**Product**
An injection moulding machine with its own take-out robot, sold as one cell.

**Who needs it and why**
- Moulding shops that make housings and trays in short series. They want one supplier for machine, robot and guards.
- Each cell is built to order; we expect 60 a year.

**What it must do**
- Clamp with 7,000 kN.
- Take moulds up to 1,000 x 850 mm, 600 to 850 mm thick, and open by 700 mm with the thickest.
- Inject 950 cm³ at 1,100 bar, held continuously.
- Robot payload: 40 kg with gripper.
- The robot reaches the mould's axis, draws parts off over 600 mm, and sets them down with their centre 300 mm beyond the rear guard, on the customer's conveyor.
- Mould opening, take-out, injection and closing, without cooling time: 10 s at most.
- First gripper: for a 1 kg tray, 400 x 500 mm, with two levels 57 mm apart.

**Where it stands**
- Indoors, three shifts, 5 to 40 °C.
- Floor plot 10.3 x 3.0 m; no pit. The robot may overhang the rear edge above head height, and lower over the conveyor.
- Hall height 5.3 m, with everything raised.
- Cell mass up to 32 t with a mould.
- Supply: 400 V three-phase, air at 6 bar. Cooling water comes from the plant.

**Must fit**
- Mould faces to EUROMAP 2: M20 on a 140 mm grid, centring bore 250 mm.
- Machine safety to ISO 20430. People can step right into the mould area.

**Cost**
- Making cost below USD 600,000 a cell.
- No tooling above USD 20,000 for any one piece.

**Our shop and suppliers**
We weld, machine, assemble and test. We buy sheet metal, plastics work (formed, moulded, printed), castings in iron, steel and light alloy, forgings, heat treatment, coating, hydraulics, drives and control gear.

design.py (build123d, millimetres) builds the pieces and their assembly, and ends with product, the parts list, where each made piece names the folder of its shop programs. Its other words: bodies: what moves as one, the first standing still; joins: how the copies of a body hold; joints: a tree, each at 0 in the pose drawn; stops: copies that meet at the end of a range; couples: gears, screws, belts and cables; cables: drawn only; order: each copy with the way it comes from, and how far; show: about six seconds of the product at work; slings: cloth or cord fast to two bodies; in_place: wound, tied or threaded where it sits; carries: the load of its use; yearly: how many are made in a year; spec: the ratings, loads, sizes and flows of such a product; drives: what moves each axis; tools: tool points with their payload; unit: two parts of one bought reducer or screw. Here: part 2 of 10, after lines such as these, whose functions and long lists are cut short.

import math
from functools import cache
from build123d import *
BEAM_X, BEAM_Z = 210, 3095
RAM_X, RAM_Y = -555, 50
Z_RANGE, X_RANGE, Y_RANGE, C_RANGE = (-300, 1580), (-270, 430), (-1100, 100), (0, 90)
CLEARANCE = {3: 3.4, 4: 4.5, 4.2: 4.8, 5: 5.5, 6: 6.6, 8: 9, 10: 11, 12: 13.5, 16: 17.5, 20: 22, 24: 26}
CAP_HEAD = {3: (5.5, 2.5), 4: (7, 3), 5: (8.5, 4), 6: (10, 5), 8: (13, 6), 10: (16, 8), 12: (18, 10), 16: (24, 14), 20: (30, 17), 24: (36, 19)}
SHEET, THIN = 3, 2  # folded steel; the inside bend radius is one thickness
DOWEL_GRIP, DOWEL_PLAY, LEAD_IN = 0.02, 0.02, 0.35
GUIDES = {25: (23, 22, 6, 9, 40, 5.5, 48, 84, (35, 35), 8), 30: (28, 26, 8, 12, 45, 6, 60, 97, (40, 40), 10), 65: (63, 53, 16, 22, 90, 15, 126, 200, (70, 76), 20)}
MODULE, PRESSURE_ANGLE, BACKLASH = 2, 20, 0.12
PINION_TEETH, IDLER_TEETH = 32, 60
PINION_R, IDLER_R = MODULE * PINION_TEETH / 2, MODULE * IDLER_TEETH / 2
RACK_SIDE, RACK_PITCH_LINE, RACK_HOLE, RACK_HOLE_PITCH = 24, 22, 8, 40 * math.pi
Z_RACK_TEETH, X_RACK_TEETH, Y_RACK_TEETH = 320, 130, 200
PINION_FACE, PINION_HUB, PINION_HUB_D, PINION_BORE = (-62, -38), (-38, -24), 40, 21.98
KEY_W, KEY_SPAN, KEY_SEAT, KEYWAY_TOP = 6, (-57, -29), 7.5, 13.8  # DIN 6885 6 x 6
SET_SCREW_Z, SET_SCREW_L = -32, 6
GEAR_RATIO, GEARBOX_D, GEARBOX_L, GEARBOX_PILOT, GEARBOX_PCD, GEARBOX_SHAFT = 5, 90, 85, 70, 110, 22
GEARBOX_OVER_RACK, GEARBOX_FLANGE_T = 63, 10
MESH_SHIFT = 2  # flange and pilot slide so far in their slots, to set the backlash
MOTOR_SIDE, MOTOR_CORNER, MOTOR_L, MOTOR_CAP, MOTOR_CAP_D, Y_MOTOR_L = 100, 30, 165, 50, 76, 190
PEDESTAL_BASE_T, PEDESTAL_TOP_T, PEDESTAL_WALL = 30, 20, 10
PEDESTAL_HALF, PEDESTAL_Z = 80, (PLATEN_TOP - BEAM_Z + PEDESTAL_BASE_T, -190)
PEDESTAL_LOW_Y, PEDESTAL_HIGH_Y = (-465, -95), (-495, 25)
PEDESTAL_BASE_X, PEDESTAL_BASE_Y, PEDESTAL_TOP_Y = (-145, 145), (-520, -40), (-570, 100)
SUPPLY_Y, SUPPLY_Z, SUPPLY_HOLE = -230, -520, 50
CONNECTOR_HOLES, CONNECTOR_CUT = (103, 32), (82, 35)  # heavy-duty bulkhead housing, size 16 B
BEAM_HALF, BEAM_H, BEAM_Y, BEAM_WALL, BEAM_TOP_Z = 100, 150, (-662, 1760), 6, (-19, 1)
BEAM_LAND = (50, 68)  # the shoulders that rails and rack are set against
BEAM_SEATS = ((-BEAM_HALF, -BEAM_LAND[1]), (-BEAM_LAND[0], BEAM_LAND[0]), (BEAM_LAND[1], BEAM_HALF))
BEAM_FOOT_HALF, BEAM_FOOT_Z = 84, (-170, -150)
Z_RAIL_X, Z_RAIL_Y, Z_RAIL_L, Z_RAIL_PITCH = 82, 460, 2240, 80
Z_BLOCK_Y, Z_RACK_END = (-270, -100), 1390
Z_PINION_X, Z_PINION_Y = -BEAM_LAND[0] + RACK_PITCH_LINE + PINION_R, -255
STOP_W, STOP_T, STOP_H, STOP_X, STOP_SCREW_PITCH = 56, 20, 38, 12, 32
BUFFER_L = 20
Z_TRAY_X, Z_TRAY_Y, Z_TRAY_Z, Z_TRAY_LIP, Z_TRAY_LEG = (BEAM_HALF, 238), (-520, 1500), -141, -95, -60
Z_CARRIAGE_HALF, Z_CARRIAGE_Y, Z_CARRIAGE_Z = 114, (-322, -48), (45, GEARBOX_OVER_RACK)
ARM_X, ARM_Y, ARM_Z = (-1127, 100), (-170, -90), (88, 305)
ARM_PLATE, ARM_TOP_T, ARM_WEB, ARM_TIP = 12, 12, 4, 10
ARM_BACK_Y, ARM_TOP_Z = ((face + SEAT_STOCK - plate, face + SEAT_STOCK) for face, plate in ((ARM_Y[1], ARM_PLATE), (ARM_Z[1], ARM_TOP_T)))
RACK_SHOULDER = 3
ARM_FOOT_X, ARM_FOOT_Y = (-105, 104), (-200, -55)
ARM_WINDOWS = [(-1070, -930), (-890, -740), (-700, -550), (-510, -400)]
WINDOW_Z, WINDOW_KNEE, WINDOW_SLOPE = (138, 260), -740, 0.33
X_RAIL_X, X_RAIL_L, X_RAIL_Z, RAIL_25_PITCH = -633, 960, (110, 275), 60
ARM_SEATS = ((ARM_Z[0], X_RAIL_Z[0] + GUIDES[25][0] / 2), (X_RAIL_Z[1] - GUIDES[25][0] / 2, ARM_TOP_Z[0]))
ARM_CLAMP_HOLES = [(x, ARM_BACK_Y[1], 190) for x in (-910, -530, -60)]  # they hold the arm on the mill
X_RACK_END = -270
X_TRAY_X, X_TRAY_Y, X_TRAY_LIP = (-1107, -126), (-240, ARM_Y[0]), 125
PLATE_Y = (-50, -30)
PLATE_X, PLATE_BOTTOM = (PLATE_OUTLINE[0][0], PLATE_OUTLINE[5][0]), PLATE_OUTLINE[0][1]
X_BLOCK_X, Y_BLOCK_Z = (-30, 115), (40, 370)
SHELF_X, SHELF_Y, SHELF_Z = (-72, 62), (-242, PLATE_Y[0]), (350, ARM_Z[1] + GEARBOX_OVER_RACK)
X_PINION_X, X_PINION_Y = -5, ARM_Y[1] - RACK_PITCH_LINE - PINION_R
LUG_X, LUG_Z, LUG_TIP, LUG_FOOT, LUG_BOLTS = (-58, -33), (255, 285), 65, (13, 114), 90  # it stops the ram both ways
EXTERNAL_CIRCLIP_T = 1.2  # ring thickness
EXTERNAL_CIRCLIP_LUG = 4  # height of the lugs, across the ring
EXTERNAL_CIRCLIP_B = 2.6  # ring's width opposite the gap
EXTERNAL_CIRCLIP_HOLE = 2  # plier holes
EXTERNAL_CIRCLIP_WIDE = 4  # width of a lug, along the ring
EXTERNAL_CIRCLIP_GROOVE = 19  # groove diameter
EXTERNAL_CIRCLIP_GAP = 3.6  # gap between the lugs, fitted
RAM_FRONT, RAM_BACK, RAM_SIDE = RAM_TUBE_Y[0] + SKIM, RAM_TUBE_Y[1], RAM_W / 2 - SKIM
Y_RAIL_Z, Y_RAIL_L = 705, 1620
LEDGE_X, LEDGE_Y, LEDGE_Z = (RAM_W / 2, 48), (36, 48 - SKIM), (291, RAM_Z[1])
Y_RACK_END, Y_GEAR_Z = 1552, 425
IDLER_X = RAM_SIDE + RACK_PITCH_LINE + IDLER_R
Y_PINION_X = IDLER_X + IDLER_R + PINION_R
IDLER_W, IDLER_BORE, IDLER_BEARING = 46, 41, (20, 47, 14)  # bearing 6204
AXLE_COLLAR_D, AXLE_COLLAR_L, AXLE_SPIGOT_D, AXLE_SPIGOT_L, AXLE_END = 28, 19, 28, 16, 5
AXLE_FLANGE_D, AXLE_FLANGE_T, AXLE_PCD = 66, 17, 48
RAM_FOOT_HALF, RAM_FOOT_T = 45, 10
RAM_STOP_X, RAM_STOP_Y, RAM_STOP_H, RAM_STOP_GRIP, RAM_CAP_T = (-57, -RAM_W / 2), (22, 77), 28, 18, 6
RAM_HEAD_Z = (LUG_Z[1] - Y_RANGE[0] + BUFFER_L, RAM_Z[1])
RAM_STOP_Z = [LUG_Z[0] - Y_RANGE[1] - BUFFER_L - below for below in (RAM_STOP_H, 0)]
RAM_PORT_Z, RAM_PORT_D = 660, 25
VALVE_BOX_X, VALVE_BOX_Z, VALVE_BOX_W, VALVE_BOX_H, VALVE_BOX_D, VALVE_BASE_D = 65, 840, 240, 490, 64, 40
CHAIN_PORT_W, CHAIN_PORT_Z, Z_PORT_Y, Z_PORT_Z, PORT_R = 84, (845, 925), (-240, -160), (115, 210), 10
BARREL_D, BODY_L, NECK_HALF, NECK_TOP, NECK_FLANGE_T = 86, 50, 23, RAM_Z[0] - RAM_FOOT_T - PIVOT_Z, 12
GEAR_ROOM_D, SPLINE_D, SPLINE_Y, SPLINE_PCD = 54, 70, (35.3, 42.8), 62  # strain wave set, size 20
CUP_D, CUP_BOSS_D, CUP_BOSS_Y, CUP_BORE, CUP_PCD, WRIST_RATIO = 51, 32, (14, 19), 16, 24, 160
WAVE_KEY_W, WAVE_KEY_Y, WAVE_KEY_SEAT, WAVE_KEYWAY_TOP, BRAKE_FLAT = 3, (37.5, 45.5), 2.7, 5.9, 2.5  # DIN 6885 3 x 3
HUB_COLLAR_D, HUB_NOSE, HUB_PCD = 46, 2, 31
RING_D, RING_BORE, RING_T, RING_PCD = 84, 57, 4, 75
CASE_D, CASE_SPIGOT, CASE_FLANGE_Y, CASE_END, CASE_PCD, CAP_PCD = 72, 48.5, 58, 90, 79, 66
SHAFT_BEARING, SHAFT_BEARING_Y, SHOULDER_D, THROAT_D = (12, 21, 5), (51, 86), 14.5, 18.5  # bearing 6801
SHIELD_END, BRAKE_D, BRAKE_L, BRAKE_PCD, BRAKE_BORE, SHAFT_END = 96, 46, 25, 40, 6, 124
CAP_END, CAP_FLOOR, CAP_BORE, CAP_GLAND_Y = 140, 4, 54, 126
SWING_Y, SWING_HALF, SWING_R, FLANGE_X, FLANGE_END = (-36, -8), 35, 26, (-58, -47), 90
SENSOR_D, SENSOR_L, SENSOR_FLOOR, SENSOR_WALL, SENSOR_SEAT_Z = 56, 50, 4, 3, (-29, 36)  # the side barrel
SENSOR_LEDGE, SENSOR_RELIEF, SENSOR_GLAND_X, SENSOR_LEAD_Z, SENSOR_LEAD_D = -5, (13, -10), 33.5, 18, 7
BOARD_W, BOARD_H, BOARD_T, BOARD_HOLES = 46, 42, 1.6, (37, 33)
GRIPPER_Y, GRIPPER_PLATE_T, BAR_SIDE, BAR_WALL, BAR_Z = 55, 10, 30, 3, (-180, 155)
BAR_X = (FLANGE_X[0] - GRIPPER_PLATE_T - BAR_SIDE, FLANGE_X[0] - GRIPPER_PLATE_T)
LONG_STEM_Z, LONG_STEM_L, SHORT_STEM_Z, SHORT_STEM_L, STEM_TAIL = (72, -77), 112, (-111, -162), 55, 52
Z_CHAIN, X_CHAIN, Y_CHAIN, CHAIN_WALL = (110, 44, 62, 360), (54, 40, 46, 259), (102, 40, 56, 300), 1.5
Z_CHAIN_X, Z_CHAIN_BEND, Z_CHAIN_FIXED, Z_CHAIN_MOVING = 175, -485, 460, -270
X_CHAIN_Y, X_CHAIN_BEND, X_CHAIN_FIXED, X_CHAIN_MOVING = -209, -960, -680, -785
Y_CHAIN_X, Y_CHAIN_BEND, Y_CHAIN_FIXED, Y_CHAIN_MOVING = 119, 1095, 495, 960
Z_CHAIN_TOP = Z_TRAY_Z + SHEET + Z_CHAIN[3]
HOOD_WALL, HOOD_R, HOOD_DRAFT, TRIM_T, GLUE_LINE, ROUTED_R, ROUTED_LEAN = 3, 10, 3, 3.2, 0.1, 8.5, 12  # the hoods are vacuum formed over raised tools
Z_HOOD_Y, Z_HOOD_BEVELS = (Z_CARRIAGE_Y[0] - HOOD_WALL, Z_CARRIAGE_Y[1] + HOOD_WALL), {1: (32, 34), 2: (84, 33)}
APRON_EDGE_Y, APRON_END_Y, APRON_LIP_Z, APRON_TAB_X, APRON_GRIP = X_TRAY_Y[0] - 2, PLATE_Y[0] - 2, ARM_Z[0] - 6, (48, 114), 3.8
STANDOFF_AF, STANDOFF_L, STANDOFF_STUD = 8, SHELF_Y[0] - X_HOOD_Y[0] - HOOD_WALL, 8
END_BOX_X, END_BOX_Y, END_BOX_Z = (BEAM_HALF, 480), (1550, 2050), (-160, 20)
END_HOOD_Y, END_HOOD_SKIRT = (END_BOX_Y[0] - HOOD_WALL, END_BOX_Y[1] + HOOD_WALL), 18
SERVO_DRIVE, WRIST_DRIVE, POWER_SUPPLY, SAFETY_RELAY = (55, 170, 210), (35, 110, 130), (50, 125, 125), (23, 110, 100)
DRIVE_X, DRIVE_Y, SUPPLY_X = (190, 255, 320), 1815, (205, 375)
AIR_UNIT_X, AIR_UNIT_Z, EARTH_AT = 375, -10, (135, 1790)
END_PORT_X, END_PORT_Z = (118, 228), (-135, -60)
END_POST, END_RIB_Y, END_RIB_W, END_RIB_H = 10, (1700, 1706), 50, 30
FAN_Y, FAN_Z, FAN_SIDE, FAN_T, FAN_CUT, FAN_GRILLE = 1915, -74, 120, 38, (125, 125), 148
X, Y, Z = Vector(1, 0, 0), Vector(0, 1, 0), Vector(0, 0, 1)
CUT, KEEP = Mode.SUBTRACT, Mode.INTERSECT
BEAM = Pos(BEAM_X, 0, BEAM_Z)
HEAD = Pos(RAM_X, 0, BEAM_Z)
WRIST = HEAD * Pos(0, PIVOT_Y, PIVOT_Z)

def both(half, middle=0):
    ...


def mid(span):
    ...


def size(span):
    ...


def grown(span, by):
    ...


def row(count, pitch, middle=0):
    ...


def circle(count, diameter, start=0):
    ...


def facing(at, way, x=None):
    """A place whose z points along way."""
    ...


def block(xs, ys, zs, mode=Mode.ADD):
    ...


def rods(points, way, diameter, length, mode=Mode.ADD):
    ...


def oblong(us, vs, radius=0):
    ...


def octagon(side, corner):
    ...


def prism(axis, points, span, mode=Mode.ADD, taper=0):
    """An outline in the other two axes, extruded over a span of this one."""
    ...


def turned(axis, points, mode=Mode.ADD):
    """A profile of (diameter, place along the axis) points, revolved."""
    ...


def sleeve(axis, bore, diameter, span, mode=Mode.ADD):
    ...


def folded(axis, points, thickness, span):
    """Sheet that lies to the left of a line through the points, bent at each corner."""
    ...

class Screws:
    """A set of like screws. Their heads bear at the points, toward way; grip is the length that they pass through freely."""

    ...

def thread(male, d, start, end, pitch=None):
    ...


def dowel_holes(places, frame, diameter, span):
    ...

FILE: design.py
def rail_section(guide, play=0):
    w, h = GUIDES[guide][0] / 2 + play, GUIDES[guide][1]
    waist = 0.72 * GUIDES[guide][0] / 2 + play
    half = [(w, 0), (w, 0.45 * h), (waist, 0.58 * h), (waist, 0.68 * h), (w, 0.8 * h), (w, h + play)]
    return half + [(-u, v) for u, v in half[::-1]]


def rail_holes(length, pitch):
    return row(round(length / pitch), pitch)


@cache
def make_rail(guide, length, pitch):
    _, height, bolt, sink = GUIDES[guide][:4]
    with BuildPart() as rail:
        prism("X", rail_section(guide), both(length / 2))
        with Locations(*[(x, 0, height) for x in rail_holes(length, pitch)]):
            CounterBoreHole(bolt / 2 + 0.5, CAP_HEAD[bolt][0] / 2 + 0.5, sink)
    return rail.part


def block_holes(guide, z):
    along, across = GUIDES[guide][8]
    return [(x, y, z) for x in both(along / 2) for y in both(across / 2)]


@cache
def make_block(guide):
    _, _, bolt, _, top, gap, width, length, _, deep = GUIDES[guide]
    with BuildPart() as carriage:
        block(both(0.35 * length), both(width / 2), (gap, top))
        block(both(length / 2), both(width / 2 - 1), (gap, top - 2))  # end caps with wipers
        prism("X", rail_section(guide, 0.1), both(length), CUT)
        rods(block_holes(guide, top), -Z, bolt, deep, CUT)
    return carriage.part


def block_threads(guide):
    top, deep = GUIDES[guide][4], GUIDES[guide][9]
    return [thread(False, GUIDES[guide][2], p, (*p[:2], top - deep)) for p in block_holes(guide, top)]


def rail_screws(guide, length, pitch, places, screw_length):
    grip = GUIDES[guide][1] - GUIDES[guide][3]
    return Screws(GUIDES[guide][2], screw_length, grip, Z, [(x, 0, grip) for x in rail_holes(length, pitch)], places)


def block_screws(guide, places, grip, screw_length):
    return Screws(GUIDES[guide][2], screw_length, grip, Z, block_holes(guide, GUIDES[guide][4] + grip), places)


# ---------------------------------------------------------------- robot: where its repeated parts lie

def rack_length(teeth):
    return teeth * MODULE * math.pi


def rack_holes(teeth):
    return row(round(rack_length(teeth) / RACK_HOLE_PITCH), RACK_HOLE_PITCH, rack_length(teeth) / 2)


def rack_screws(teeth, place, length):
    return Screws(6, length, RACK_SIDE - 7, Z, [(x, RACK_HOLE, RACK_SIDE - 7) for x in rack_holes(teeth)], [place])


def meshed(rack, along, radius, height):
    """The place of a wheel that has rolled so far along a rack."""
    return rack * Pos(along, RACK_PITCH_LINE + radius, height) * Rot(0, 0, -90 - math.degrees(along / radius))


Z_RAILS = [BEAM * facing((x, Z_RAIL_Y, 0), Z, Y) for x in both(Z_RAIL_X)]
Z_BLOCKS = [BEAM * facing((x, y, 0), Z, Y) for x in both(Z_RAIL_X) for y in Z_BLOCK_Y]
X_RAILS = [BEAM * facing((X_RAIL_X, ARM_Y[1], z), Y) for z in X_RAIL_Z]
X_BLOCKS = [HEAD * facing((x, ARM_Y[1], z), Y) for x in X_BLOCK_X for z in X_RAIL_Z]
Y_RAIL = HEAD * facing((0, RAM_FRONT, Y_RAIL_Z), -Y, Z)
Y_BLOCKS = [HEAD * facing((0, RAM_FRONT, z), -Y, Z) for z in Y_BLOCK_Z]
Z_RACK = BEAM * facing((-BEAM_LAND[0], Z_RACK_END, 0), Z, -Y)
X_RACK = BEAM * facing((X_RACK_END, ARM_Y[1], ARM_Z[1]), Z, -X)
Y_RACK = HEAD * facing((RAM_SIDE, LEDGE_Y[0], Y_RACK_END), -Y, -Z)
Z_PINION = meshed(Z_RACK, Z_RACK_END - Z_PINION_Y, PINION_R, GEARBOX_OVER_RACK)
X_PINION = meshed(X_RACK, BEAM_X + X_RACK_END - RAM_X - X_PINION_X, PINION_R, GEARBOX_OVER_RACK)
IDLER = meshed(Y_RACK, Y_RACK_END - Y_GEAR_Z, IDLER_R, 1)
Z_GEARBOX = BEAM * facing((Z_PINION_X, Z_PINION_Y, GEARBOX_OVER_RACK), Z)
X_GEARBOX = HEAD * facing((X_PINION_X, X_PINION_Y, SHELF_Z[1]), Z)
Y_GEARBOX = HEAD * facing((Y_PINION_X, PLATE_Y[0], Y_GEAR_Z), -Y, -Z)
GEARBOXES = [Z_GEARBOX, X_GEARBOX * Rot(0, 0, 90), Y_GEARBOX * Rot(0, 0, 90)]  # their x crosses the mesh
Y_PINION = Y_GEARBOX * Rot(0, 0, -90 + 180 / PINION_TEETH + math.degrees((Y_RACK_END - Y_GEAR_Z) / PINION_R))
PINIONS = [Z_PINION, X_PINION, Y_PINION]
SET_SCREWS = [pinion * facing((KEY_SEAT + KEY_W + SET_SCREW_L, 0, SET_SCREW_Z), X) for pinion in PINIONS]
AXLE = HEAD * facing((IDLER_X, PLATE_Y[1], Y_GEAR_Z), Y)
IDLER_BEARINGS = [AXLE * Pos(0, 0, AXLE_COLLAR_L + z) for z in (0, IDLER_W - IDLER_BEARING[2])]
ROLLER_BEARING_AT = WRIST * facing((0, 0, 0), Y)
SHAFT_BEARINGS = [WRIST * facing((0, y, 0), Y) for y in SHAFT_BEARING_Y]

Z_STOP_Y = (Z_CARRIAGE_Y[0] + Z_RANGE[0] - BUFFER_L - STOP_T / 2, Z_CARRIAGE_Y[1] + Z_RANGE[1] + BUFFER_L + STOP_T / 2)
Z_STOPS = [BEAM * Pos(STOP_X, y, 0) for y in Z_STOP_Y]
Z_STRIKERS = [BEAM * facing((STOP_X, y, Z_CARRIAGE_Z[0]), -Z) for y in grown(Z_CARRIAGE_Y, -STOP_T / 2)]
Z_BUFFERS = [stop * facing((0, way * STOP_T / 2, STOP_H / 2), Y * way) for stop, way in zip(Z_STOPS, (1, -1))]
X_STOP_X = RAM_X - BEAM_X + PLATE_X[1] + X_RANGE[1] + BUFFER_L
X_BUFFER_Y, X_BUFFER_Z = mid(PLATE_Y), mid(ARM_Z)
X_BUFFERS = [BEAM * facing((ARM_X[0], X_BUFFER_Y, X_BUFFER_Z), X), BEAM * facing((X_STOP_X, X_BUFFER_Y, X_BUFFER_Z), -X)]
Y_BUFFERS = [HEAD * facing((mid(RAM_STOP_X), mid(RAM_STOP_Y), z), way) for z, way in ((RAM_HEAD_Z[0], -Z), (RAM_STOP_Z[1], Z))]
BEAM_ENDS = [BEAM * Pos(0, y, 0) for y in grown(BEAM_Y, BEAM_WALL / 2)]
PEDESTAL_SIDES = [BEAM * Pos(x, 0, 0) for x in both(PEDESTAL_HALF - PEDESTAL_WALL / 2)]

Z_CHAIN_AT = BEAM * facing((Z_CHAIN_X, Z_CHAIN_BEND, Z_CHAIN_TOP - Z_CHAIN[3] / 2), Z, Y)
X_CHAIN_AT = BEAM * facing((X_CHAIN_BEND, X_CHAIN_Y, SHELF_Z[0] - X_CHAIN[3] / 2), Z)
Y_CHAIN_AT = HEAD * facing((Y_CHAIN_X, RAM_BACK - Y_CHAIN[3] / 2, Y_CHAIN_BEND), Y, -Z)
Z_CHAIN_RUNS = (Z_CHAIN_FIXED - Z_CHAIN_BEND, Z_CHAIN_MOVING - Z_CHAIN_BEND)
X_CHAIN_RUNS = (X_CHAIN_FIXED - X_CHAIN_BEND, X_CHAIN_MOVING - X_CHAIN_BEND)
Y_CHAIN_RUNS = (Y_CHAIN_BEND - Y_CHAIN_FIXED, Y_CHAIN_BEND - Y_CHAIN_MOVING)

VALVE_BASE = HEAD * facing((VALVE_BOX_X, RAM_BACK, VALVE_BOX_Z), Y)
VALVE_COVER = HEAD * facing((VALVE_BOX_X, RAM_BACK + VALVE_BOX_D, VALVE_BOX_Z), -Y)
VALVES = HEAD * facing((125, RAM_BACK + SHEET, 700), Y)
BUS_MODULE = HEAD * facing((30, RAM_BACK + SHEET, 880), Y)
VALVES_SIZE, BUS_MODULE_SIZE = (80, 130, 48), (32, 150, 28)
END_BOX = BEAM * Pos(mid(END_BOX_X), mid(END_BOX_Y), END_BOX_Z[0])
END_FLOOR = BEAM * Pos(0, 0, END_BOX_Z[0] + SHEET)
SERVO_DRIVES = [END_FLOOR * Pos(x, DRIVE_Y, 0) for x in DRIVE_X]
WRIST_DRIVE_AT = END_FLOOR * Pos(380, DRIVE_Y - 30, 0)
SAFETY_RELAY_AT = END_FLOOR * Pos(435, DRIVE_Y - 30, 0)
POWER_SUPPLIES = [END_FLOOR * facing((x, 1990, 0), Z, Y) for x in SUPPLY_X]
AIR_UNIT = BEAM * facing((AIR_UNIT_X, END_BOX_Y[0], AIR_UNIT_Z), -Y)
CONNECTOR = BEAM * facing((-PEDESTAL_HALF, SUPPLY_Y, SUPPLY_Z), -X)
BEAM_PORT = (BEAM_HALF, 1660, -82)  # where the supply leaves the beam
BEAM_LINER = BEAM * Pos(SHEET, 0, 0) * facing(BEAM_PORT, X)
END_LINER = BEAM * facing((mid(END_PORT_X), END_BOX_Y[0] + SHEET, mid(END_PORT_Z)), Y)
Z_LINER = BEAM * facing((Z_CARRIAGE_HALF + SHEET, mid(Z_PORT_Y), mid(Z_PORT_Z)), X)
CHAIN_LINER = HEAD * facing((Y_CHAIN_X, RAM_BACK + SHEET, mid(CHAIN_PORT_Z)), Y)
RAM_LINER = HEAD * facing((0, RAM_BACK, RAM_PORT_Z), Y)
EARTH_TAG = END_FLOOR * Pos(*EARTH_AT, 0)
END_POSTS = [END_FLOOR * Pos(x, y, 0) for x in grown(END_BOX_X, -SHEET - END_POST / 2) for y in grown(END_BOX_Y, -SHEET - END_POST / 2)]
FAN = BEAM * facing((END_BOX_X[0], FAN_Y, FAN_Z), -X, -Y)
SENSOR_BOX = WRIST * facing((BARREL_D / 2, BODY_L / 2, 0), X)
BOARD = SENSOR_BOX * facing((0, SENSOR_LEDGE, mid((SENSOR_FLOOR, SENSOR_L))), Y)
BAR_PLUGS = [WRIST * facing((mid(BAR_X), GRIPPER_Y, z), Z * way) for z, way in zip(BAR_Z, (-1, 1))]
MOTOR_GLAND, SENSOR_GLAND = WRIST * Pos(0, CAP_GLAND_Y, CASE_D / 2), WRIST * Pos(SENSOR_GLAND_X, BODY_L / 2, SENSOR_SEAT_Z[1])
LONG_STEMS = [WRIST * facing((BAR_X[0], GRIPPER_Y, z), -X) for z in LONG_STEM_Z]
SHORT_STEMS = [WRIST * facing((BAR_X[0], GRIPPER_Y, z), -X) for z in SHORT_STEM_Z]
STEM_NUTS = [stem * Pos(0, 0, -BAR_SIDE - 6) for stem in LONG_STEMS + SHORT_STEMS]
CUPS = [stem * Pos(0, 0, LONG_STEM_L) for stem in LONG_STEMS] + [stem * Pos(0, 0, SHORT_STEM_L) for stem in SHORT_STEMS]

# Dowels stand half in each piece
BEAM_DOWELS = [BEAM * Pos(x, y, BEAM_FOOT_Z[0] - 15) for x, y in ((-30, -540), (30, 70))]
ARM_DOWELS = [BEAM * Pos(x, y, Z_CARRIAGE_Z[1] - 15) for x, y in ((-40, -187), (45, -187))]
WRIST_DOWELS = [WRIST * Pos(x, BODY_L / 2, NECK_TOP - 8) for x in both(38)]
TOOL_DOWELS = [WRIST * facing((FLANGE_X[0] + 8, y, 0), -X) for y in both(26, GRIPPER_Y)]
FLANGE_DOWELS = [WRIST * facing((FLANGE_X[1] + 8, mid(SWING_Y), z), -X) for z in both(12)]


def round_y(count, diameter, y, start=0):
    return [(u, y, v) for u, v in circle(count, diameter, start)]


def gearbox_screws(place):
    return Screws(6, 25, GEARBOX_FLANGE_T, Z, [(u, v, GEARBOX_FLANGE_T) for u, v in circle(4, GEARBOX_PCD, 45)], [place])


def stop_screws(places):
    return Screws(8, 45, STOP_H - 9, Z, [(x, 0, STOP_H - 9) for x in both(STOP_SCREW_PITCH / 2)], places)


def chain_screws(chain, place, run, z, way):
    """Two screws through the floor of an end link."""
    return Screws(5, 8, CHAIN_WALL, Z * way, [(run - 25, y, z + way * CHAIN_WALL) for y in both(chain[0] / 4)], [place], "ISO7380")


def module_screws(module, places):
    return Screws(5, 8, SHEET, Z, [(0, y, SHEET) for y in both(module[1] / 2 + 8)], places)


PEDESTAL_SCREWS = Screws(20, 60, PEDESTAL_BASE_T, Z, [(x, y, PEDESTAL_Z[0]) for x in both(120) for y in row(3, 210, mid(PEDESTAL_BASE_Y))], [BEAM])  # a hole pattern in the manner of EUROMAP 18
BEAM_SCREWS = Screws(16, 40, PEDESTAL_TOP_T, -Z, [(x, y, PEDESTAL_Z[1]) for x in row(3, 60) for y in grown(PEDESTAL_TOP_Y, -30)], [BEAM])
CONNECTOR_SCREWS = Screws(4, 12, 4, Z, [(x, y, 4) for x in both(CONNECTOR_HOLES[0] / 2) for y in both(CONNECTOR_HOLES[1] / 2)], [CONNECTOR])
Z_RAIL_SCREWS = rail_screws(30, Z_RAIL_L, Z_RAIL_PITCH, Z_RAILS, 30)
X_RAIL_SCREWS = rail_screws(25, X_RAIL_L, RAIL_25_PITCH, X_RAILS, 25)
Y_RAIL_SCREWS = rail_screws(25, Y_RAIL_L, RAIL_25_PITCH, [Y_RAIL], 20)
Z_RACK_SCREWS = rack_screws(Z_RACK_TEETH, Z_RACK, 30)
X_RACK_SCREWS = rack_screws(X_RACK_TEETH, X_RACK, 25)
Y_RACK_SCREWS = rack_screws(Y_RACK_TEETH, Y_RACK, 30)
Z_BLOCK_SCREWS = block_screws(30, Z_BLOCKS, 9, 18)
X_BLOCK_SCREWS = block_screws(25, X_BLOCKS, 13, 20)
Y_BLOCK_SCREWS = block_screws(25, Y_BLOCKS, 13, 20)
Z_GEARBOX_SCREWS, X_GEARBOX_SCREWS, Y_GEARBOX_SCREWS = (gearbox_screws(place) for place in GEARBOXES)
Z_STOP_SCREWS, Z_STRIKER_SCREWS = stop_screws(Z_STOPS), stop_screws(Z_STRIKERS)
Z_TRAY_SCREWS = Screws(6, 10, SHEET, X, [(BEAM_HALF + SHEET, y, Z_TRAY_LEG - 14) for y in row(6, 380, mid(Z_TRAY_Y))], [BEAM], "ISO7380")
ARM_SCREWS = Screws(10, 40, ARM_Z[0] - Z_CARRIAGE_Z[1], Z, [(x, y, ARM_Z[0]) for x in (-80, -30, 80) for y in (-187, -68) if (x, y) != (-30, -187)], [BEAM])
ARM_TIP_SCREWS = Screws(6, 20, ARM_TIP, -X, [(ARM_X[0] - ARM_TIP, mid(ARM_BACK_Y), z) for z in row(3, 60, mid(ARM_Z))], [BEAM])
X_TRAY_SCREWS = Screws(4, 8, SHEET, -Y, [(x, ARM_Y[0] - SHEET, X_TRAY_LIP - 9) for x in row(4, 310, mid(X_TRAY_X))], [BEAM], "ISO7380")
SHELF_SCREWS = Screws(8, 30, 11, Y, [(x, PLATE_Y[0] + 11, mid(SHELF_Z)) for x in (-58, -38, 46)], [HEAD])

LUG_SCREWS = Screws(6, 25, LUG_FOOT[0], Y, [(mid(LUG_X), PLATE_Y[1] + LUG_FOOT[0], z) for z in row(2, LUG_BOLTS, mid(LUG_Z))], [HEAD])
AXLE_SCREWS = Screws(8, 35, size(PLATE_Y), -Z, [(u, v, -size(PLATE_Y)) for u, v in circle(4, AXLE_PCD, 45)], [AXLE])
RAM_HEAD_SCREWS, RAM_STOP_SCREWS = (Screws(6, 25, RAM_STOP_GRIP, -X, [(RAM_STOP_X[1] - RAM_STOP_GRIP, y, z) for y in both(15, mid(RAM_STOP_Y)) for z in zs], [HEAD])
                                    for zs in (grown(RAM_HEAD_Z, -40), [mid(RAM_STOP_Z)]))
Z_BRACKET_SCREWS = Screws(5, 12, SHEET, X, [(Z_CARRIAGE_HALF + SHEET, y, mid(Z_CARRIAGE_Z)) for y in row(3, 85, mid(Z_CARRIAGE_Y))], [BEAM], "ISO7380")
Y_BRACKET_SCREWS = Screws(5, 25, size(PLATE_Y), Y, [(x, PLATE_Y[1], 518) for x in (85, 115)], [HEAD])
Z_CHAIN_SCREWS = chain_screws(Z_CHAIN, Z_CHAIN_AT, Z_CHAIN_RUNS[0], -Z_CHAIN[3] / 2, 1)
Z_CHAIN_END_SCREWS = chain_screws(Z_CHAIN, Z_CHAIN_AT, Z_CHAIN_RUNS[1], Z_CHAIN[3] / 2, -1)
X_CHAIN_SCREWS = chain_screws(X_CHAIN, X_CHAIN_AT, X_CHAIN_RUNS[0], -X_CHAIN[3] / 2, 1)
X_CHAIN_END_SCREWS = chain_screws(X_CHAIN, X_CHAIN_AT, X_CHAIN_RUNS[1], X_CHAIN[3] / 2, -1)
Y_CHAIN_SCREWS = chain_screws(Y_CHAIN, Y_CHAIN_AT, Y_CHAIN_RUNS[0], Y_CHAIN[1] - Y_CHAIN[3] / 2, -1)
Y_CHAIN_END_SCREWS = chain_screws(Y_CHAIN, Y_CHAIN_AT, Y_CHAIN_RUNS[1], Y_CHAIN[3] / 2, -1)
VALVE_BASE_SCREWS = Screws(6, 10, SHEET, Y, [(x, RAM_BACK + SHEET, z) for x in both(10) for z in (720, 1040)], [HEAD])
VALVE_COVER_SCREWS = Screws(5, 8, THIN, X, [(VALVE_BOX_W / 2, y, VALVE_BOX_D - 26) for y in both(135)], [VALVE_COVER, VALVE_COVER * Rot(0, 0, 180)], "ISO7380")
VALVES_SCREWS, BUS_MODULE_SCREWS = module_screws(VALVES_SIZE, [VALVES]), module_screws(BUS_MODULE_SIZE, [BUS_MODULE])
END_BOX_SCREWS = Screws(6, 10, SHEET, X, [(BEAM_HALF + SHEET, y, z) for y in (1585, 1735) for z in (-120, -45)], [BEAM])
SERVO_DRIVE_SCREWS, POWER_SUPPLY_SCREWS = module_screws(SERVO_DRIVE, SERVO_DRIVES), module_screws(POWER_SUPPLY, POWER_SUPPLIES)
WRIST_DRIVE_SCREWS, SAFETY_RELAY_SCREWS = module_screws(WRIST_DRIVE, [WRIST_DRIVE_AT]), module_screws(SAFETY_RELAY, [SAFETY_RELAY_AT])
AIR_UNIT_SCREWS = Screws(6, 12, 4, Z, [(x, -18, 4) for x in both(82)], [AIR_UNIT])
EARTH_SCREW = Screws(5, 8, 1, Z, [(0, 0, 1)], [EARTH_TAG])
Z_HOOD_SCREWS = Screws(5, 12, HOOD_WALL, -Y, [(x, -size(Z_HOOD_Y) / 2, 55.5) for x in both(40)], [BEAM * Pos(0, mid(Z_HOOD_Y), 0) * Rot(0, 0, a) for a in (0, 180)], "ISO7380")
STANDOFFS = Screws(5, STANDOFF_STUD, 0, -Y, [(x, SHELF_Y[0], mid(SHELF_Z)) for x in (-30, 52)], [HEAD])
X_HOOD_SCREWS = Screws(5, 12, HOOD_WALL, Z, [(0, 0, STANDOFF_L + HOOD_WALL)], STANDOFFS.places, "ISO7380")
APRON_SCREWS = Screws(5, 12, APRON_GRIP, -Z, [(x, mid(PLATE_Y), PLATE_BOTTOM - APRON_GRIP) for x in grown(APRON_TAB_X, -14)], [HEAD], "ISO7380")
END_HOOD_SCREWS = Screws(5, 12, HOOD_WALL + 0.25, -Y, [(x, -size(END_HOOD_Y) / 2 - 0.25, size(END_BOX_Z) - END_HOOD_SKIRT / 2) for x in both(166)],
                         [END_BOX, END_BOX * Rot(0, 0, 180)], "ISO7380")
WRIST_SCREWS = Screws(6, 20, RAM_FOOT_T, Z, [(x, y, NECK_TOP + RAM_FOOT_T) for x in both(38) for y in (9, BODY_L - 9)], [WRIST])
RING_SCREWS = Screws(3, 10, RING_T, -Y, round_y(6, RING_PCD, -RING_T), [WRIST])
CUP_SCREWS = Screws(5, 14, size(CUP_BOSS_Y), Y, round_y(8, CUP_PCD, CUP_BOSS_Y[1]), [WRIST])
SPLINE_SCREWS = Screws(3, 16, size(SPLINE_Y), Y, round_y(12, SPLINE_PCD, SPLINE_Y[1], 15), [WRIST])
CASE_SCREWS = Screws(3, 14, CASE_FLANGE_Y - BODY_L, Y, round_y(4, CASE_PCD, CASE_FLANGE_Y, 45), [WRIST])
BRAKE_SCREWS = Screws(3, 30, BRAKE_L, Y, round_y(3, BRAKE_PCD, SHIELD_END + BRAKE_L, 30), [WRIST])
CAP_SCREWS = Screws(3, 45, 39, Y, round_y(4, CAP_PCD, CASE_END + 39, 45), [WRIST])
ENCODER_SCREWS = Screws(3, 8, CAP_FLOOR, Y, round_y(2, 24, CAP_END), [WRIST], "ISO7380")
SWING_SCREWS = Screws(4, 25, 15, -Y, round_y(8, HUB_PCD, -HUB_NOSE - 15, 22.5), [WRIST])
FLANGE_SCREWS = Screws(6, 25, size(FLANGE_X), -X, [(FLANGE_X[0], y, z) for y in grown(SWING_Y, -7) for z in row(3, 24)], [WRIST])
TOOL_SCREWS = Screws(8, 20, GRIPPER_PLATE_T, -X, [(BAR_X[1], y, z) for y in both(24, GRIPPER_Y) for z in both(22)], [WRIST])
BAR_SCREWS = Screws(6, 40, BAR_SIDE, -X, [(BAR_X[0], GRIPPER_Y, z) for z in both(22)], [WRIST])
SENSOR_BOX_SCREWS = Screws(4, 10, SENSOR_FLOOR, Z, [(x, 17, SENSOR_FLOOR) for x in both(11)], [SENSOR_BOX])
BOARD_SCREWS = Screws(3, 6, BOARD_T, Z, [(x, y, BOARD_T) for x in both(BOARD_HOLES[0] / 2) for y in both(BOARD_HOLES[1] / 2)], [BOARD])
LID_SCREWS = Screws(3, 8, SENSOR_WALL, Z, [(x, -16, SENSOR_L + SENSOR_WALL) for x in both(8)], [SENSOR_BOX], "ISO7380")

# Screws into thin sheet end in clinch nuts
Y_BRACKET_CLINCHED = (Y_BRACKET_SCREWS, Y_CHAIN_SCREWS)
VALVE_BASE_CLINCHED = (VALVE_COVER_SCREWS, VALVES_SCREWS, BUS_MODULE_SCREWS, Y_CHAIN_END_SCREWS)
END_BOX_CLINCHED = (SERVO_DRIVE_SCREWS, POWER_SUPPLY_SCREWS, WRIST_DRIVE_SCREWS, SAFETY_RELAY_SCREWS, EARTH_SCREW, END_HOOD_SCREWS)
Y_BRACKET_NUTS, VALVE_BASE_NUTS, END_BOX_NUTS = ([nut for screws in sets for nut in screws.nuts()] for sets in (Y_BRACKET_CLINCHED, VALVE_BASE_CLINCHED, END_BOX_CLINCHED))


# ---------------------------------------------------------------- pedestal and traverse beam

def make_pedestal_base():
    with BuildPart() as base:
        prism("Z", oblong(PEDESTAL_BASE_X, PEDESTAL_BASE_Y, 15), (PEDESTAL_Z[0] - PEDESTAL_BASE_T, PEDESTAL_Z[0]))
        PEDESTAL_SCREWS.clear(BEAM)
    return base.part


@cache
def make_pedestal_side():
    low, high = PEDESTAL_LOW_Y, PEDESTAL_HIGH_Y
    with BuildPart() as side:
        prism("X", [(low[0], PEDESTAL_Z[0]), (low[1], PEDESTAL_Z[0]), (high[1], PEDESTAL_Z[1]), (high[0], PEDESTAL_Z[1])], both(PEDESTAL_WALL / 2))
    return side.part


def make_pedestal_port_side():
    with BuildPart() as side:
        add(make_pedestal_side())
        block(both(PEDESTAL_WALL), both(CONNECTOR_CUT[0] / 2, SUPPLY_Y), both(CONNECTOR_CUT[1] / 2, SUPPLY_Z), CUT)
        CONNECTOR_SCREWS.tap(PEDESTAL_SIDES[0])
    return side.part


def pedestal_wall(end):
    """The place and length of the front (0) or rear (1) wall, just inside the sides' slanted edge."""
    foot, top = Vector(0, PEDESTAL_LOW_Y[end], PEDESTAL_Z[0]), Vector(0, PEDESTAL_HIGH_Y[end], PEDESTAL_Z[1])
    way = (top - foot).normalized()
    return BEAM * facing((foot + top) / 2 + Y * (7 if end == 0 else -7), way), (size(PEDESTAL_Z) - PEDESTAL_WALL * abs(way.Y)) / way.Z


def make_pedestal_wall(end):
    with BuildPart() as wall:
        Box(2 * (PEDESTAL_HALF - PEDESTAL_WALL), PEDESTAL_WALL, math.floor(10 * pedestal_wall(end)[1]) / 10)
    return wall.part


def make_pedestal_top():
    with BuildPart() as top:
        prism("Z", oblong(both(BEAM_HALF), PEDESTAL_TOP_Y, 10), (PEDESTAL_Z[1], BEAM_FOOT_Z[0]))
        rods([(0, SUPPLY_Y, PEDESTAL_Z[1])], Z, SUPPLY_HOLE, PEDESTAL_TOP_T, CUT)
        BEAM_SCREWS.clear(BEAM)
        dowel_holes(BEAM_DOWELS, BEAM, 10 - DOWEL_GRIP, (-5, 15))
    return top.part


def make_base_connector():
    with BuildPart() as connector:
        prism("Z", oblong(both(56.5), both(21.5), 4), (0, CONNECTOR_SCREWS.grip))
        prism("Z", oblong(both(46.5), both(21.5), 4), (CONNECTOR_SCREWS.grip, 29))
        block(both(39), both(17), (-16, 0))  # module frame and terminals
        prism("Z", oblong(both(42), both(17.5), 2), (24, 29), CUT)
        block(both(4), (14, 18), (24, 29))  # key
        CONNECTOR_SCREWS.clear(CONNECTOR)
    return connector.part


def make_beam_foot():
    with BuildPart() as foot:
        prism("Z", oblong(both(BEAM_FOOT_HALF), PEDESTAL_TOP_Y, 10), BEAM_FOOT_Z)
        rods([(0, SUPPLY_Y, BEAM_FOOT_Z[0])], Z, SUPPLY_HOLE, size(BEAM_FOOT_Z), CUT)
        BEAM_SCREWS.tap(BEAM, size(BEAM_FOOT_Z))
        dowel_holes(BEAM_DOWELS, BEAM, 10 + DOWEL_PLAY, (15, 35))
    return foot.part


def make_beam_channel():
    with BuildPart() as channel:
        folded("Y", [(-BEAM_HALF, BEAM_TOP_Z[0]), (-BEAM_HALF, -BEAM_H), (BEAM_HALF, -BEAM_H), (BEAM_HALF, BEAM_TOP_Z[0])], BEAM_WALL, BEAM_Y)
        rods([(0, SUPPLY_Y, -BEAM_H)], Z, SUPPLY_HOLE, BEAM_WALL, CUT)
        rods([BEAM_PORT], -X, SUPPLY_HOLE, BEAM_WALL, CUT)
        BEAM_SCREWS.cut(BEAM, CLEARANCE[16], BEAM_SCREWS.length, BEAM_SCREWS.length + BEAM_WALL)  # room for their tips
        Z_TRAY_SCREWS.tap(BEAM)
        END_BOX_SCREWS.tap(BEAM)
    return channel.part


BEAM_VENTS = [(x, y, BEAM_TOP_Z[1]) for x in both(mid(BEAM_LAND)) for y in row(5, 570, mid(BEAM_Y))]


def make_beam_blank():
    with BuildPart() as blank:
        block(both(BEAM_HALF), BEAM_Y, BEAM_TOP_Z)
    return blank.part


def make_beam_top():
    with BuildPart() as top:
        add(make_beam_blank())
        for seat in BEAM_SEATS:
            block(seat, BEAM_Y, (0, BEAM_TOP_Z[1]), CUT)
        for screws in (Z_RAIL_SCREWS, Z_RACK_SCREWS, Z_STOP_SCREWS):
            screws.tap(BEAM, size(BEAM_TOP_Z))
        rods(BEAM_VENTS, -Z, 5.5, size(BEAM_TOP_Z), CUT)
    return top.part


@cache
def make_beam_end():
    with BuildPart() as end:
        prism("Y", [(-BEAM_HALF, -BEAM_H, 2 * BEAM_WALL), (BEAM_HALF, -BEAM_H, 2 * BEAM_WALL), (BEAM_HALF, 0), (-BEAM_HALF, 0)], both(BEAM_WALL / 2))
    return end.part


AIR_PORT = (214, 1090, Z_TRAY_Z)


def make_z_tray():
    with BuildPart() as z_tray:
        folded("Y", [(Z_TRAY_X[0], Z_TRAY_LEG), (Z_TRAY_X[0], Z_TRAY_Z), (Z_TRAY_X[1], Z_TRAY_Z), (Z_TRAY_X[1], Z_TRAY_LIP)], SHEET, Z_TRAY_Y)
        prism("Z", oblong((122, 226), both(110, AIR_PORT[1]), 12), (Z_TRAY_Z, Z_TRAY_Z + SHEET), CUT)
        Z_TRAY_SCREWS.clear(BEAM)
        Z_CHAIN_SCREWS.clinch(BEAM)
    return z_tray.part


@cache
def make_stop_block():
    with BuildPart() as stop:
        block(both(STOP_W / 2), both(STOP_T / 2), (0, STOP_H))
        Z_STOP_SCREWS.clear(Z_STOPS[0], 9)
        rods([(0, -STOP_T / 2, STOP_H / 2)], Y, 8, STOP_T, CUT)
    return stop.part


# ---------------------------------------------------------------- drives

def make_rack(teeth):
    pitch, slope = MODULE * math.pi, math.tan(math.radians(PRESSURE_ANGLE))
    root = RACK_PITCH_LINE - 1.25 * MODULE
    tip_half, root_half = pitch / 4 - MODULE * slope, pitch / 4 + 1.25 * MODULE * slope
    flanks = [((i + 0.5) * pitch + u, v) for i in range(teeth) for u, v in ((-root_half, root), (-tip_half, RACK_SIDE), (tip_half, RACK_SIDE), (root_half, root))]
    with BuildPart() as rack:
        prism("Z", [(0, root), (0, 0), (teeth * pitch, 0), (teeth * pitch, root), *flanks[::-1]], (0, RACK_SIDE))
        with Locations(*[(x, RACK_HOLE, RACK_SIDE) for x in rack_holes(teeth)]):
            CounterBoreHole(3.5, 5.5, 7)
    return rack.part


def gear(teeth):
    """An involute wheel with a tooth on +x."""
    radius, angle = MODULE * teeth / 2, math.radians(PRESSURE_ANGLE)
    base, root, tip = radius * math.cos(angle), radius - 1.25 * MODULE, radius + MODULE

    def flank(r, side):
        roll = math.acos(min(base / r, 1))
        turn = side * ((MODULE * math.pi - 2 * BACKLASH) / (4 * radius) + math.tan(angle) - angle - math.tan(roll) + roll)
        return r * math.cos(turn), r * math.sin(turn)

    start = max(base, root - 0.2)
    with BuildSketch() as tooth:
        with BuildLine():
            for side in (-1, 1):
                ThreePointArc(*[flank(r, side) for r in (start, radius - 0.2 * MODULE, tip)])
            Line(flank(tip, -1), flank(tip, 1))
            Polyline(flank(start, -1), flank(root - 1, -1), flank(root - 1, 1), flank(start, 1))
        make_face()
    with BuildSketch() as wheel:
        Circle(root)
        with PolarLocations(0, teeth):
            add(tooth.sketch)
    return wheel.sketch


@cache
def make_pinion():
    with BuildPart() as pinion:
        extrude(Plane.XY.offset(PINION_FACE[0]) * gear(PINION_TEETH), amount=size(PINION_FACE), dir=Z)
        rods([(0, 0, PINION_HUB[0])], Z, PINION_HUB_D, size(PINION_HUB))
        turned("Z", [(0, PINION_FACE[0]), (PINION_BORE, PINION_FACE[0]), (PINION_BORE, PINION_HUB[1] - 1), (PINION_BORE + 2, PINION_HUB[1]), (0, PINION_HUB[1])], CUT)
        block((0, KEYWAY_TOP), both(KEY_W / 2), (PINION_FACE[0], PINION_HUB[1]), CUT)
        rods([(0, 0, SET_SCREW_Z)], X, 5, PINION_HUB_D / 2, CUT)
    return pinion.part


@cache
def make_key():
    with BuildPart() as key:
        with BuildSketch(Plane((KEY_SEAT, 0, mid(KEY_SPAN)), x_dir=Z, z_dir=X)):
            SlotOverall(size(KEY_SPAN), KEY_W)
        extrude(amount=KEY_W)
    return key.part


def make_wave_key():
    with BuildPart() as key:
        with BuildSketch(Plane((0, mid(WAVE_KEY_Y), WAVE_KEY_SEAT), x_dir=Y, z_dir=Z)):
            SlotOverall(size(WAVE_KEY_Y), WAVE_KEY_W)
        extrude(amount=WAVE_KEY_W)
    return key.part


@cache
def make_gearbox():
    with BuildPart() as gearbox:
        turned("Z", [(0, -8), (GEARBOX_PILOT - 1.1, -8), (GEARBOX_PILOT - 0.1, -7.5), (GEARBOX_PILOT - 0.1, 0), (GEARBOX_D, 0), (GEARBOX_D, 65), (0, 65)])
        prism("Z", octagon(MOTOR_SIDE, 7), (0, GEARBOX_FLANGE_T))
        prism("Z", octagon(MOTOR_SIDE, MOTOR_CORNER), (65, GEARBOX_L))
        turned("Z", [(0, -8), (30, -8), (30, 9), (72, 9), (72, 52), (40, 52), (40, GEARBOX_L), (0, GEARBOX_L)], CUT)
        with BuildSketch():
            with Locations(*circle(4, GEARBOX_PCD, 45)):
                SlotCenterToCenter(MESH_SHIFT, CLEARANCE[Z_GEARBOX_SCREWS.d])
        extrude(amount=GEARBOX_FLANGE_T, mode=CUT)
    return gearbox.part


def gearbox_seat(place, thickness):
    """The slot that a gearbox's pilot slides in, down from a place."""
    with BuildSketch() as slot:
        SlotCenterToCenter(MESH_SHIFT, GEARBOX_PILOT)
    extrude(place * slot.sketch, amount=thickness, dir=-Plane(place).z_dir, mode=CUT)


@cache
def make_gearbox_output():
    with BuildPart() as output:
        turned("Z", [(0, PINION_FACE[0]), (GEARBOX_SHAFT - 2, PINION_FACE[0]), (GEARBOX_SHAFT, PINION_FACE[0] + 1), (GEARBOX_SHAFT, PINION_HUB[1]), (29.9, PINION_HUB[1]),
                     (29.9, 9.1), (71, 9.1), (71, 51.9), (20, 51.9), (20, 20), (0, 20)])  # shaft and planet carrier
        add(make_key(), mode=CUT)
    return output.part


@cache
def make_motor(length):
    end, level = GEARBOX_L + length, length == Y_MOTOR_L
    neck = end - (8 if level else MOTOR_CAP)
    with BuildPart() as motor:
        prism("Z", octagon(MOTOR_SIDE, MOTOR_CORNER), (GEARBOX_L, GEARBOX_L + 12))
        prism("Z", octagon(MOTOR_SIDE - 4, MOTOR_CORNER - 2), (GEARBOX_L + 12, neck))
        turned("Z", [(0, neck), (MOTOR_CAP_D, neck), (MOTOR_CAP_D, end, 5), (0, end)])  # cap over brake and encoder
        if level:
            block(both(13), (-70, -46), (end - 38, end - 12))  # angled plug
            rods([(0, -62, end - 38)], -Z, 24, 22)
        else:
            rods([(x, 0, end) for x in both(18)], Z, 24, 40)  # plug and vent
            rods([(18, 0, end + 28)], X, 22, 32)
        turned("Z", [(0, GEARBOX_L), (19.1, GEARBOX_L), (19.1, GEARBOX_L + 20), (56, GEARBOX_L + 20), (56, end - 60), (19.1, end - 60), (19.1, end - 12), (0, end - 12)], CUT)
    return motor.part


@cache
def make_motor_rotor(length):
    end = GEARBOX_L + length
    with BuildPart() as rotor:
        turned("Z", [(0, 21), (19, 21), (19, GEARBOX_L + 20.1), (55, GEARBOX_L + 20.1), (55, end - 60.1), (19, end - 60.1), (19, end - 13), (0, end - 13)])
    return rotor.part


def make_idler():
    _, seat, width = IDLER_BEARING
    with BuildPart() as idler:
        extrude(gear(IDLER_TEETH), amount=IDLER_W, dir=Z)
        turned("Z", [(0, 0), (seat + 1, 0), (seat - 0.02, 0.5), (seat - 0.02, width), (IDLER_BORE, width), (IDLER_BORE, IDLER_W - width),
                     (seat - 0.02, IDLER_W - width), (seat - 0.02, IDLER_W - 0.5), (seat + 1, IDLER_W), (0, IDLER_W)], CUT)
    return idler.part


CIRCLIP_Z = AXLE_COLLAR_L + IDLER_W


def make_idler_axle():
    journal, spigot, end = IDLER_BEARING[0] - 0.01, AXLE_SPIGOT_D - 0.03, CIRCLIP_Z + AXLE_END
    with BuildPart() as axle:
        turned("Z", [(0, -AXLE_SPIGOT_L), (spigot - 1, -AXLE_SPIGOT_L), (spigot, 0.5 - AXLE_SPIGOT_L), (spigot, 0), (AXLE_FLANGE_D, 0), (AXLE_FLANGE_D, AXLE_FLANGE_T),
                     (AXLE_COLLAR_D, AXLE_FLANGE_T), (AXLE_COLLAR_D, AXLE_COLLAR_L), (journal, AXLE_COLLAR_L), (journal, end - 1), (journal - 2, end), (0, end)])
        sleeve("Z", 19, 22, (CIRCLIP_Z, CIRCLIP_Z + 1.3), CUT)  # DIN 471 groove
        AXLE_SCREWS.tap(AXLE, AXLE_FLANGE_T)
    return axle.part


def make_external_circlip_ring():
    inner = EXTERNAL_CIRCLIP_GROOVE / 2  # it sits on the groove's floor
    across = EXTERNAL_CIRCLIP_GAP / 2 + EXTERNAL_CIRCLIP_WIDE / 2  # from the middle to a plier hole
    with BuildPart() as ring:
        with BuildSketch() as flat:
            with Locations((0, 0.2 * EXTERNAL_CIRCLIP_B)):
                Circle(inner + 0.8 * EXTERNAL_CIRCLIP_B)  # off centre: the ring thins towards its lugs
            with Locations((-across, -0.6 * inner), (across, -0.6 * inner)):
                Rectangle(EXTERNAL_CIRCLIP_WIDE, inner + EXTERNAL_CIRCLIP_LUG, align=(Align.CENTER, Align.MAX))
            Circle(inner + EXTERNAL_CIRCLIP_LUG, mode=Mode.INTERSECT)
            Circle(inner, mode=Mode.SUBTRACT)
            Rectangle(EXTERNAL_CIRCLIP_GAP, inner + 2 * EXTERNAL_CIRCLIP_LUG, align=(Align.CENTER, Align.MAX), mode=Mode.SUBTRACT)
            fillet(flat.vertices(), 0.15 * EXTERNAL_CIRCLIP_B)
            down = math.sqrt((inner + EXTERNAL_CIRCLIP_LUG - EXTERNAL_CIRCLIP_HOLE) ** 2 - across**2)
            with Locations((-across, -down), (across, -down)):
                Circle(EXTERNAL_CIRCLIP_HOLE / 2, mode=Mode.SUBTRACT)  # for the pliers
        extrude(amount=EXTERNAL_CIRCLIP_T)
    return ring.part


# ---------------------------------------------------------------- Z carriage and arm

def make_z_carriage():
    with BuildPart() as carriage:
        prism("Z", oblong(both(Z_CARRIAGE_HALF), Z_CARRIAGE_Y, 8), Z_CARRIAGE_Z)
        gearbox_seat(BEAM.inverse() * GEARBOXES[0], size(Z_CARRIAGE_Z))
        Z_BLOCK_SCREWS.clear(BEAM, 9)
        for screws in (ARM_SCREWS, Z_STRIKER_SCREWS, Z_GEARBOX_SCREWS):
            screws.tap(BEAM, size(Z_CARRIAGE_Z))
        for screws in (Z_BRACKET_SCREWS, Z_HOOD_SCREWS):
            screws.tap(BEAM)
        dowel_holes(ARM_DOWELS, BEAM, 10 - DOWEL_GRIP, (-3, 15))
    return carriage.part

def make_z_bracket():
    wall = Z_CARRIAGE_HALF
    with BuildPart() as bracket:
        folded("Y", [(Z_CHAIN_X + Z_CHAIN[0] / 2 + 4, Z_CHAIN_TOP + SHEET), (wall, Z_CHAIN_TOP + SHEET), (wall, Z_CARRIAGE_Z[0])], SHEET, Z_CARRIAGE_Y)
        prism("X", oblong(Z_PORT_Y, Z_PORT_Z, PORT_R), (wall, wall + SHEET), CUT)  # cable window
        Z_BRACKET_SCREWS.clear(BEAM)
        Z_CHAIN_END_SCREWS.clinch(BEAM)
    return bracket.part


def arm_windows(span):
    for left, right in ARM_WINDOWS:
        tops = [WINDOW_Z[1] - WINDOW_SLOPE * max(x - WINDOW_KNEE, 0) for x in (right, left)]
        prism("Y", [(left, WINDOW_Z[0], 4), (right, WINDOW_Z[0], 4), (right, round(tops[0]), 4), (left, round(tops[1]), 4)], span, CUT)


def make_arm_back_blank():
    with BuildPart() as blank:
        block(ARM_X, ARM_BACK_Y, (ARM_Z[0], ARM_TOP_Z[0]))
        arm_windows(ARM_BACK_Y)
    return blank.part


def make_arm_back():
    with BuildPart() as back:
        add(make_arm_back_blank())
        for seat in ARM_SEATS:
            block(ARM_X, (ARM_Y[1], ARM_BACK_Y[1]), seat, CUT)
        rods(ARM_CLAMP_HOLES, -Y, 5.5, ARM_PLATE, CUT)
        X_RAIL_SCREWS.tap(BEAM, ARM_PLATE)
        ARM_TIP_SCREWS.tap(BEAM)
    return back.part


def make_arm_top_blank():
    with BuildPart() as blank:
        block(ARM_X, (ARM_Y[0], ARM_Y[1] + RACK_SHOULDER), ARM_TOP_Z)
    return blank.part


def make_arm_top():
    with BuildPart() as top:
        add(make_arm_top_blank())
        block(ARM_X, ARM_Y, (ARM_Z[1], ARM_TOP_Z[1]), CUT)
        X_RACK_SCREWS.tap(BEAM)
    return top.part


def make_arm_web():
    with BuildPart() as web:
        folded("X", [(ARM_Y[0], ARM_TOP_Z[0]), (ARM_Y[0], ARM_Z[0]), (ARM_BACK_Y[0], ARM_Z[0])], ARM_WEB, ARM_X)
        arm_windows((ARM_Y[0], ARM_Y[0] + ARM_WEB))
        X_TRAY_SCREWS.tap(BEAM)
    return web.part


def make_arm_foot():
    with BuildPart() as foot:
        prism("Z", oblong(ARM_FOOT_X, ARM_FOOT_Y, 6), (Z_CARRIAGE_Z[1], ARM_Z[0]))
        ARM_SCREWS.clear(BEAM)
        dowel_holes(ARM_DOWELS, BEAM, 10 + DOWEL_PLAY, (15, 40))
    return foot.part


def make_arm_tip():
    back = X_BUFFER_Y + 14
    with BuildPart() as tip:
        prism("X", [(ARM_Y[0], ARM_Z[0], 4), (ARM_Y[1] + 24, ARM_Z[0], 4), (back, X_BUFFER_Z - 25, 10), (back, X_BUFFER_Z + 25, 10), (ARM_Y[1] + 24, ARM_Z[1], 4), (ARM_Y[0], ARM_Z[1], 4)],
              (ARM_X[0] - ARM_TIP, ARM_X[0]))
        rods([(ARM_X[0], X_BUFFER_Y, X_BUFFER_Z)], -X, 6, ARM_TIP, CUT)
        ARM_TIP_SCREWS.clear(BEAM)
    return tip.part


def make_arm_stop():
    back = X_BUFFER_Y + 14
    with BuildPart() as stop:
        prism("X", [(ARM_BACK_Y[1], X_BUFFER_Z - 50), (back, X_BUFFER_Z - 18, 8), (back, X_BUFFER_Z + 18, 8), (ARM_BACK_Y[1], X_BUFFER_Z + 50)], (X_STOP_X, X_STOP_X + ARM_PLATE))
        rods([(X_STOP_X, X_BUFFER_Y, X_BUFFER_Z)], X, 6, ARM_PLATE, CUT)
    return stop.part


def make_x_tray():
    with BuildPart() as x_tray:
        folded("X", [(X_TRAY_Y[0], X_TRAY_LIP), (X_TRAY_Y[0], ARM_Z[0]), (X_TRAY_Y[1], ARM_Z[0]), (X_TRAY_Y[1], X_TRAY_LIP + 2)], SHEET, X_TRAY_X)
        X_TRAY_SCREWS.clear(BEAM)
        X_TRAY_SCREWS.cut(BEAM, 11, -size(X_TRAY_Y), -20)  # for the driver
        X_CHAIN_SCREWS.clinch(BEAM)
    return x_tray.part
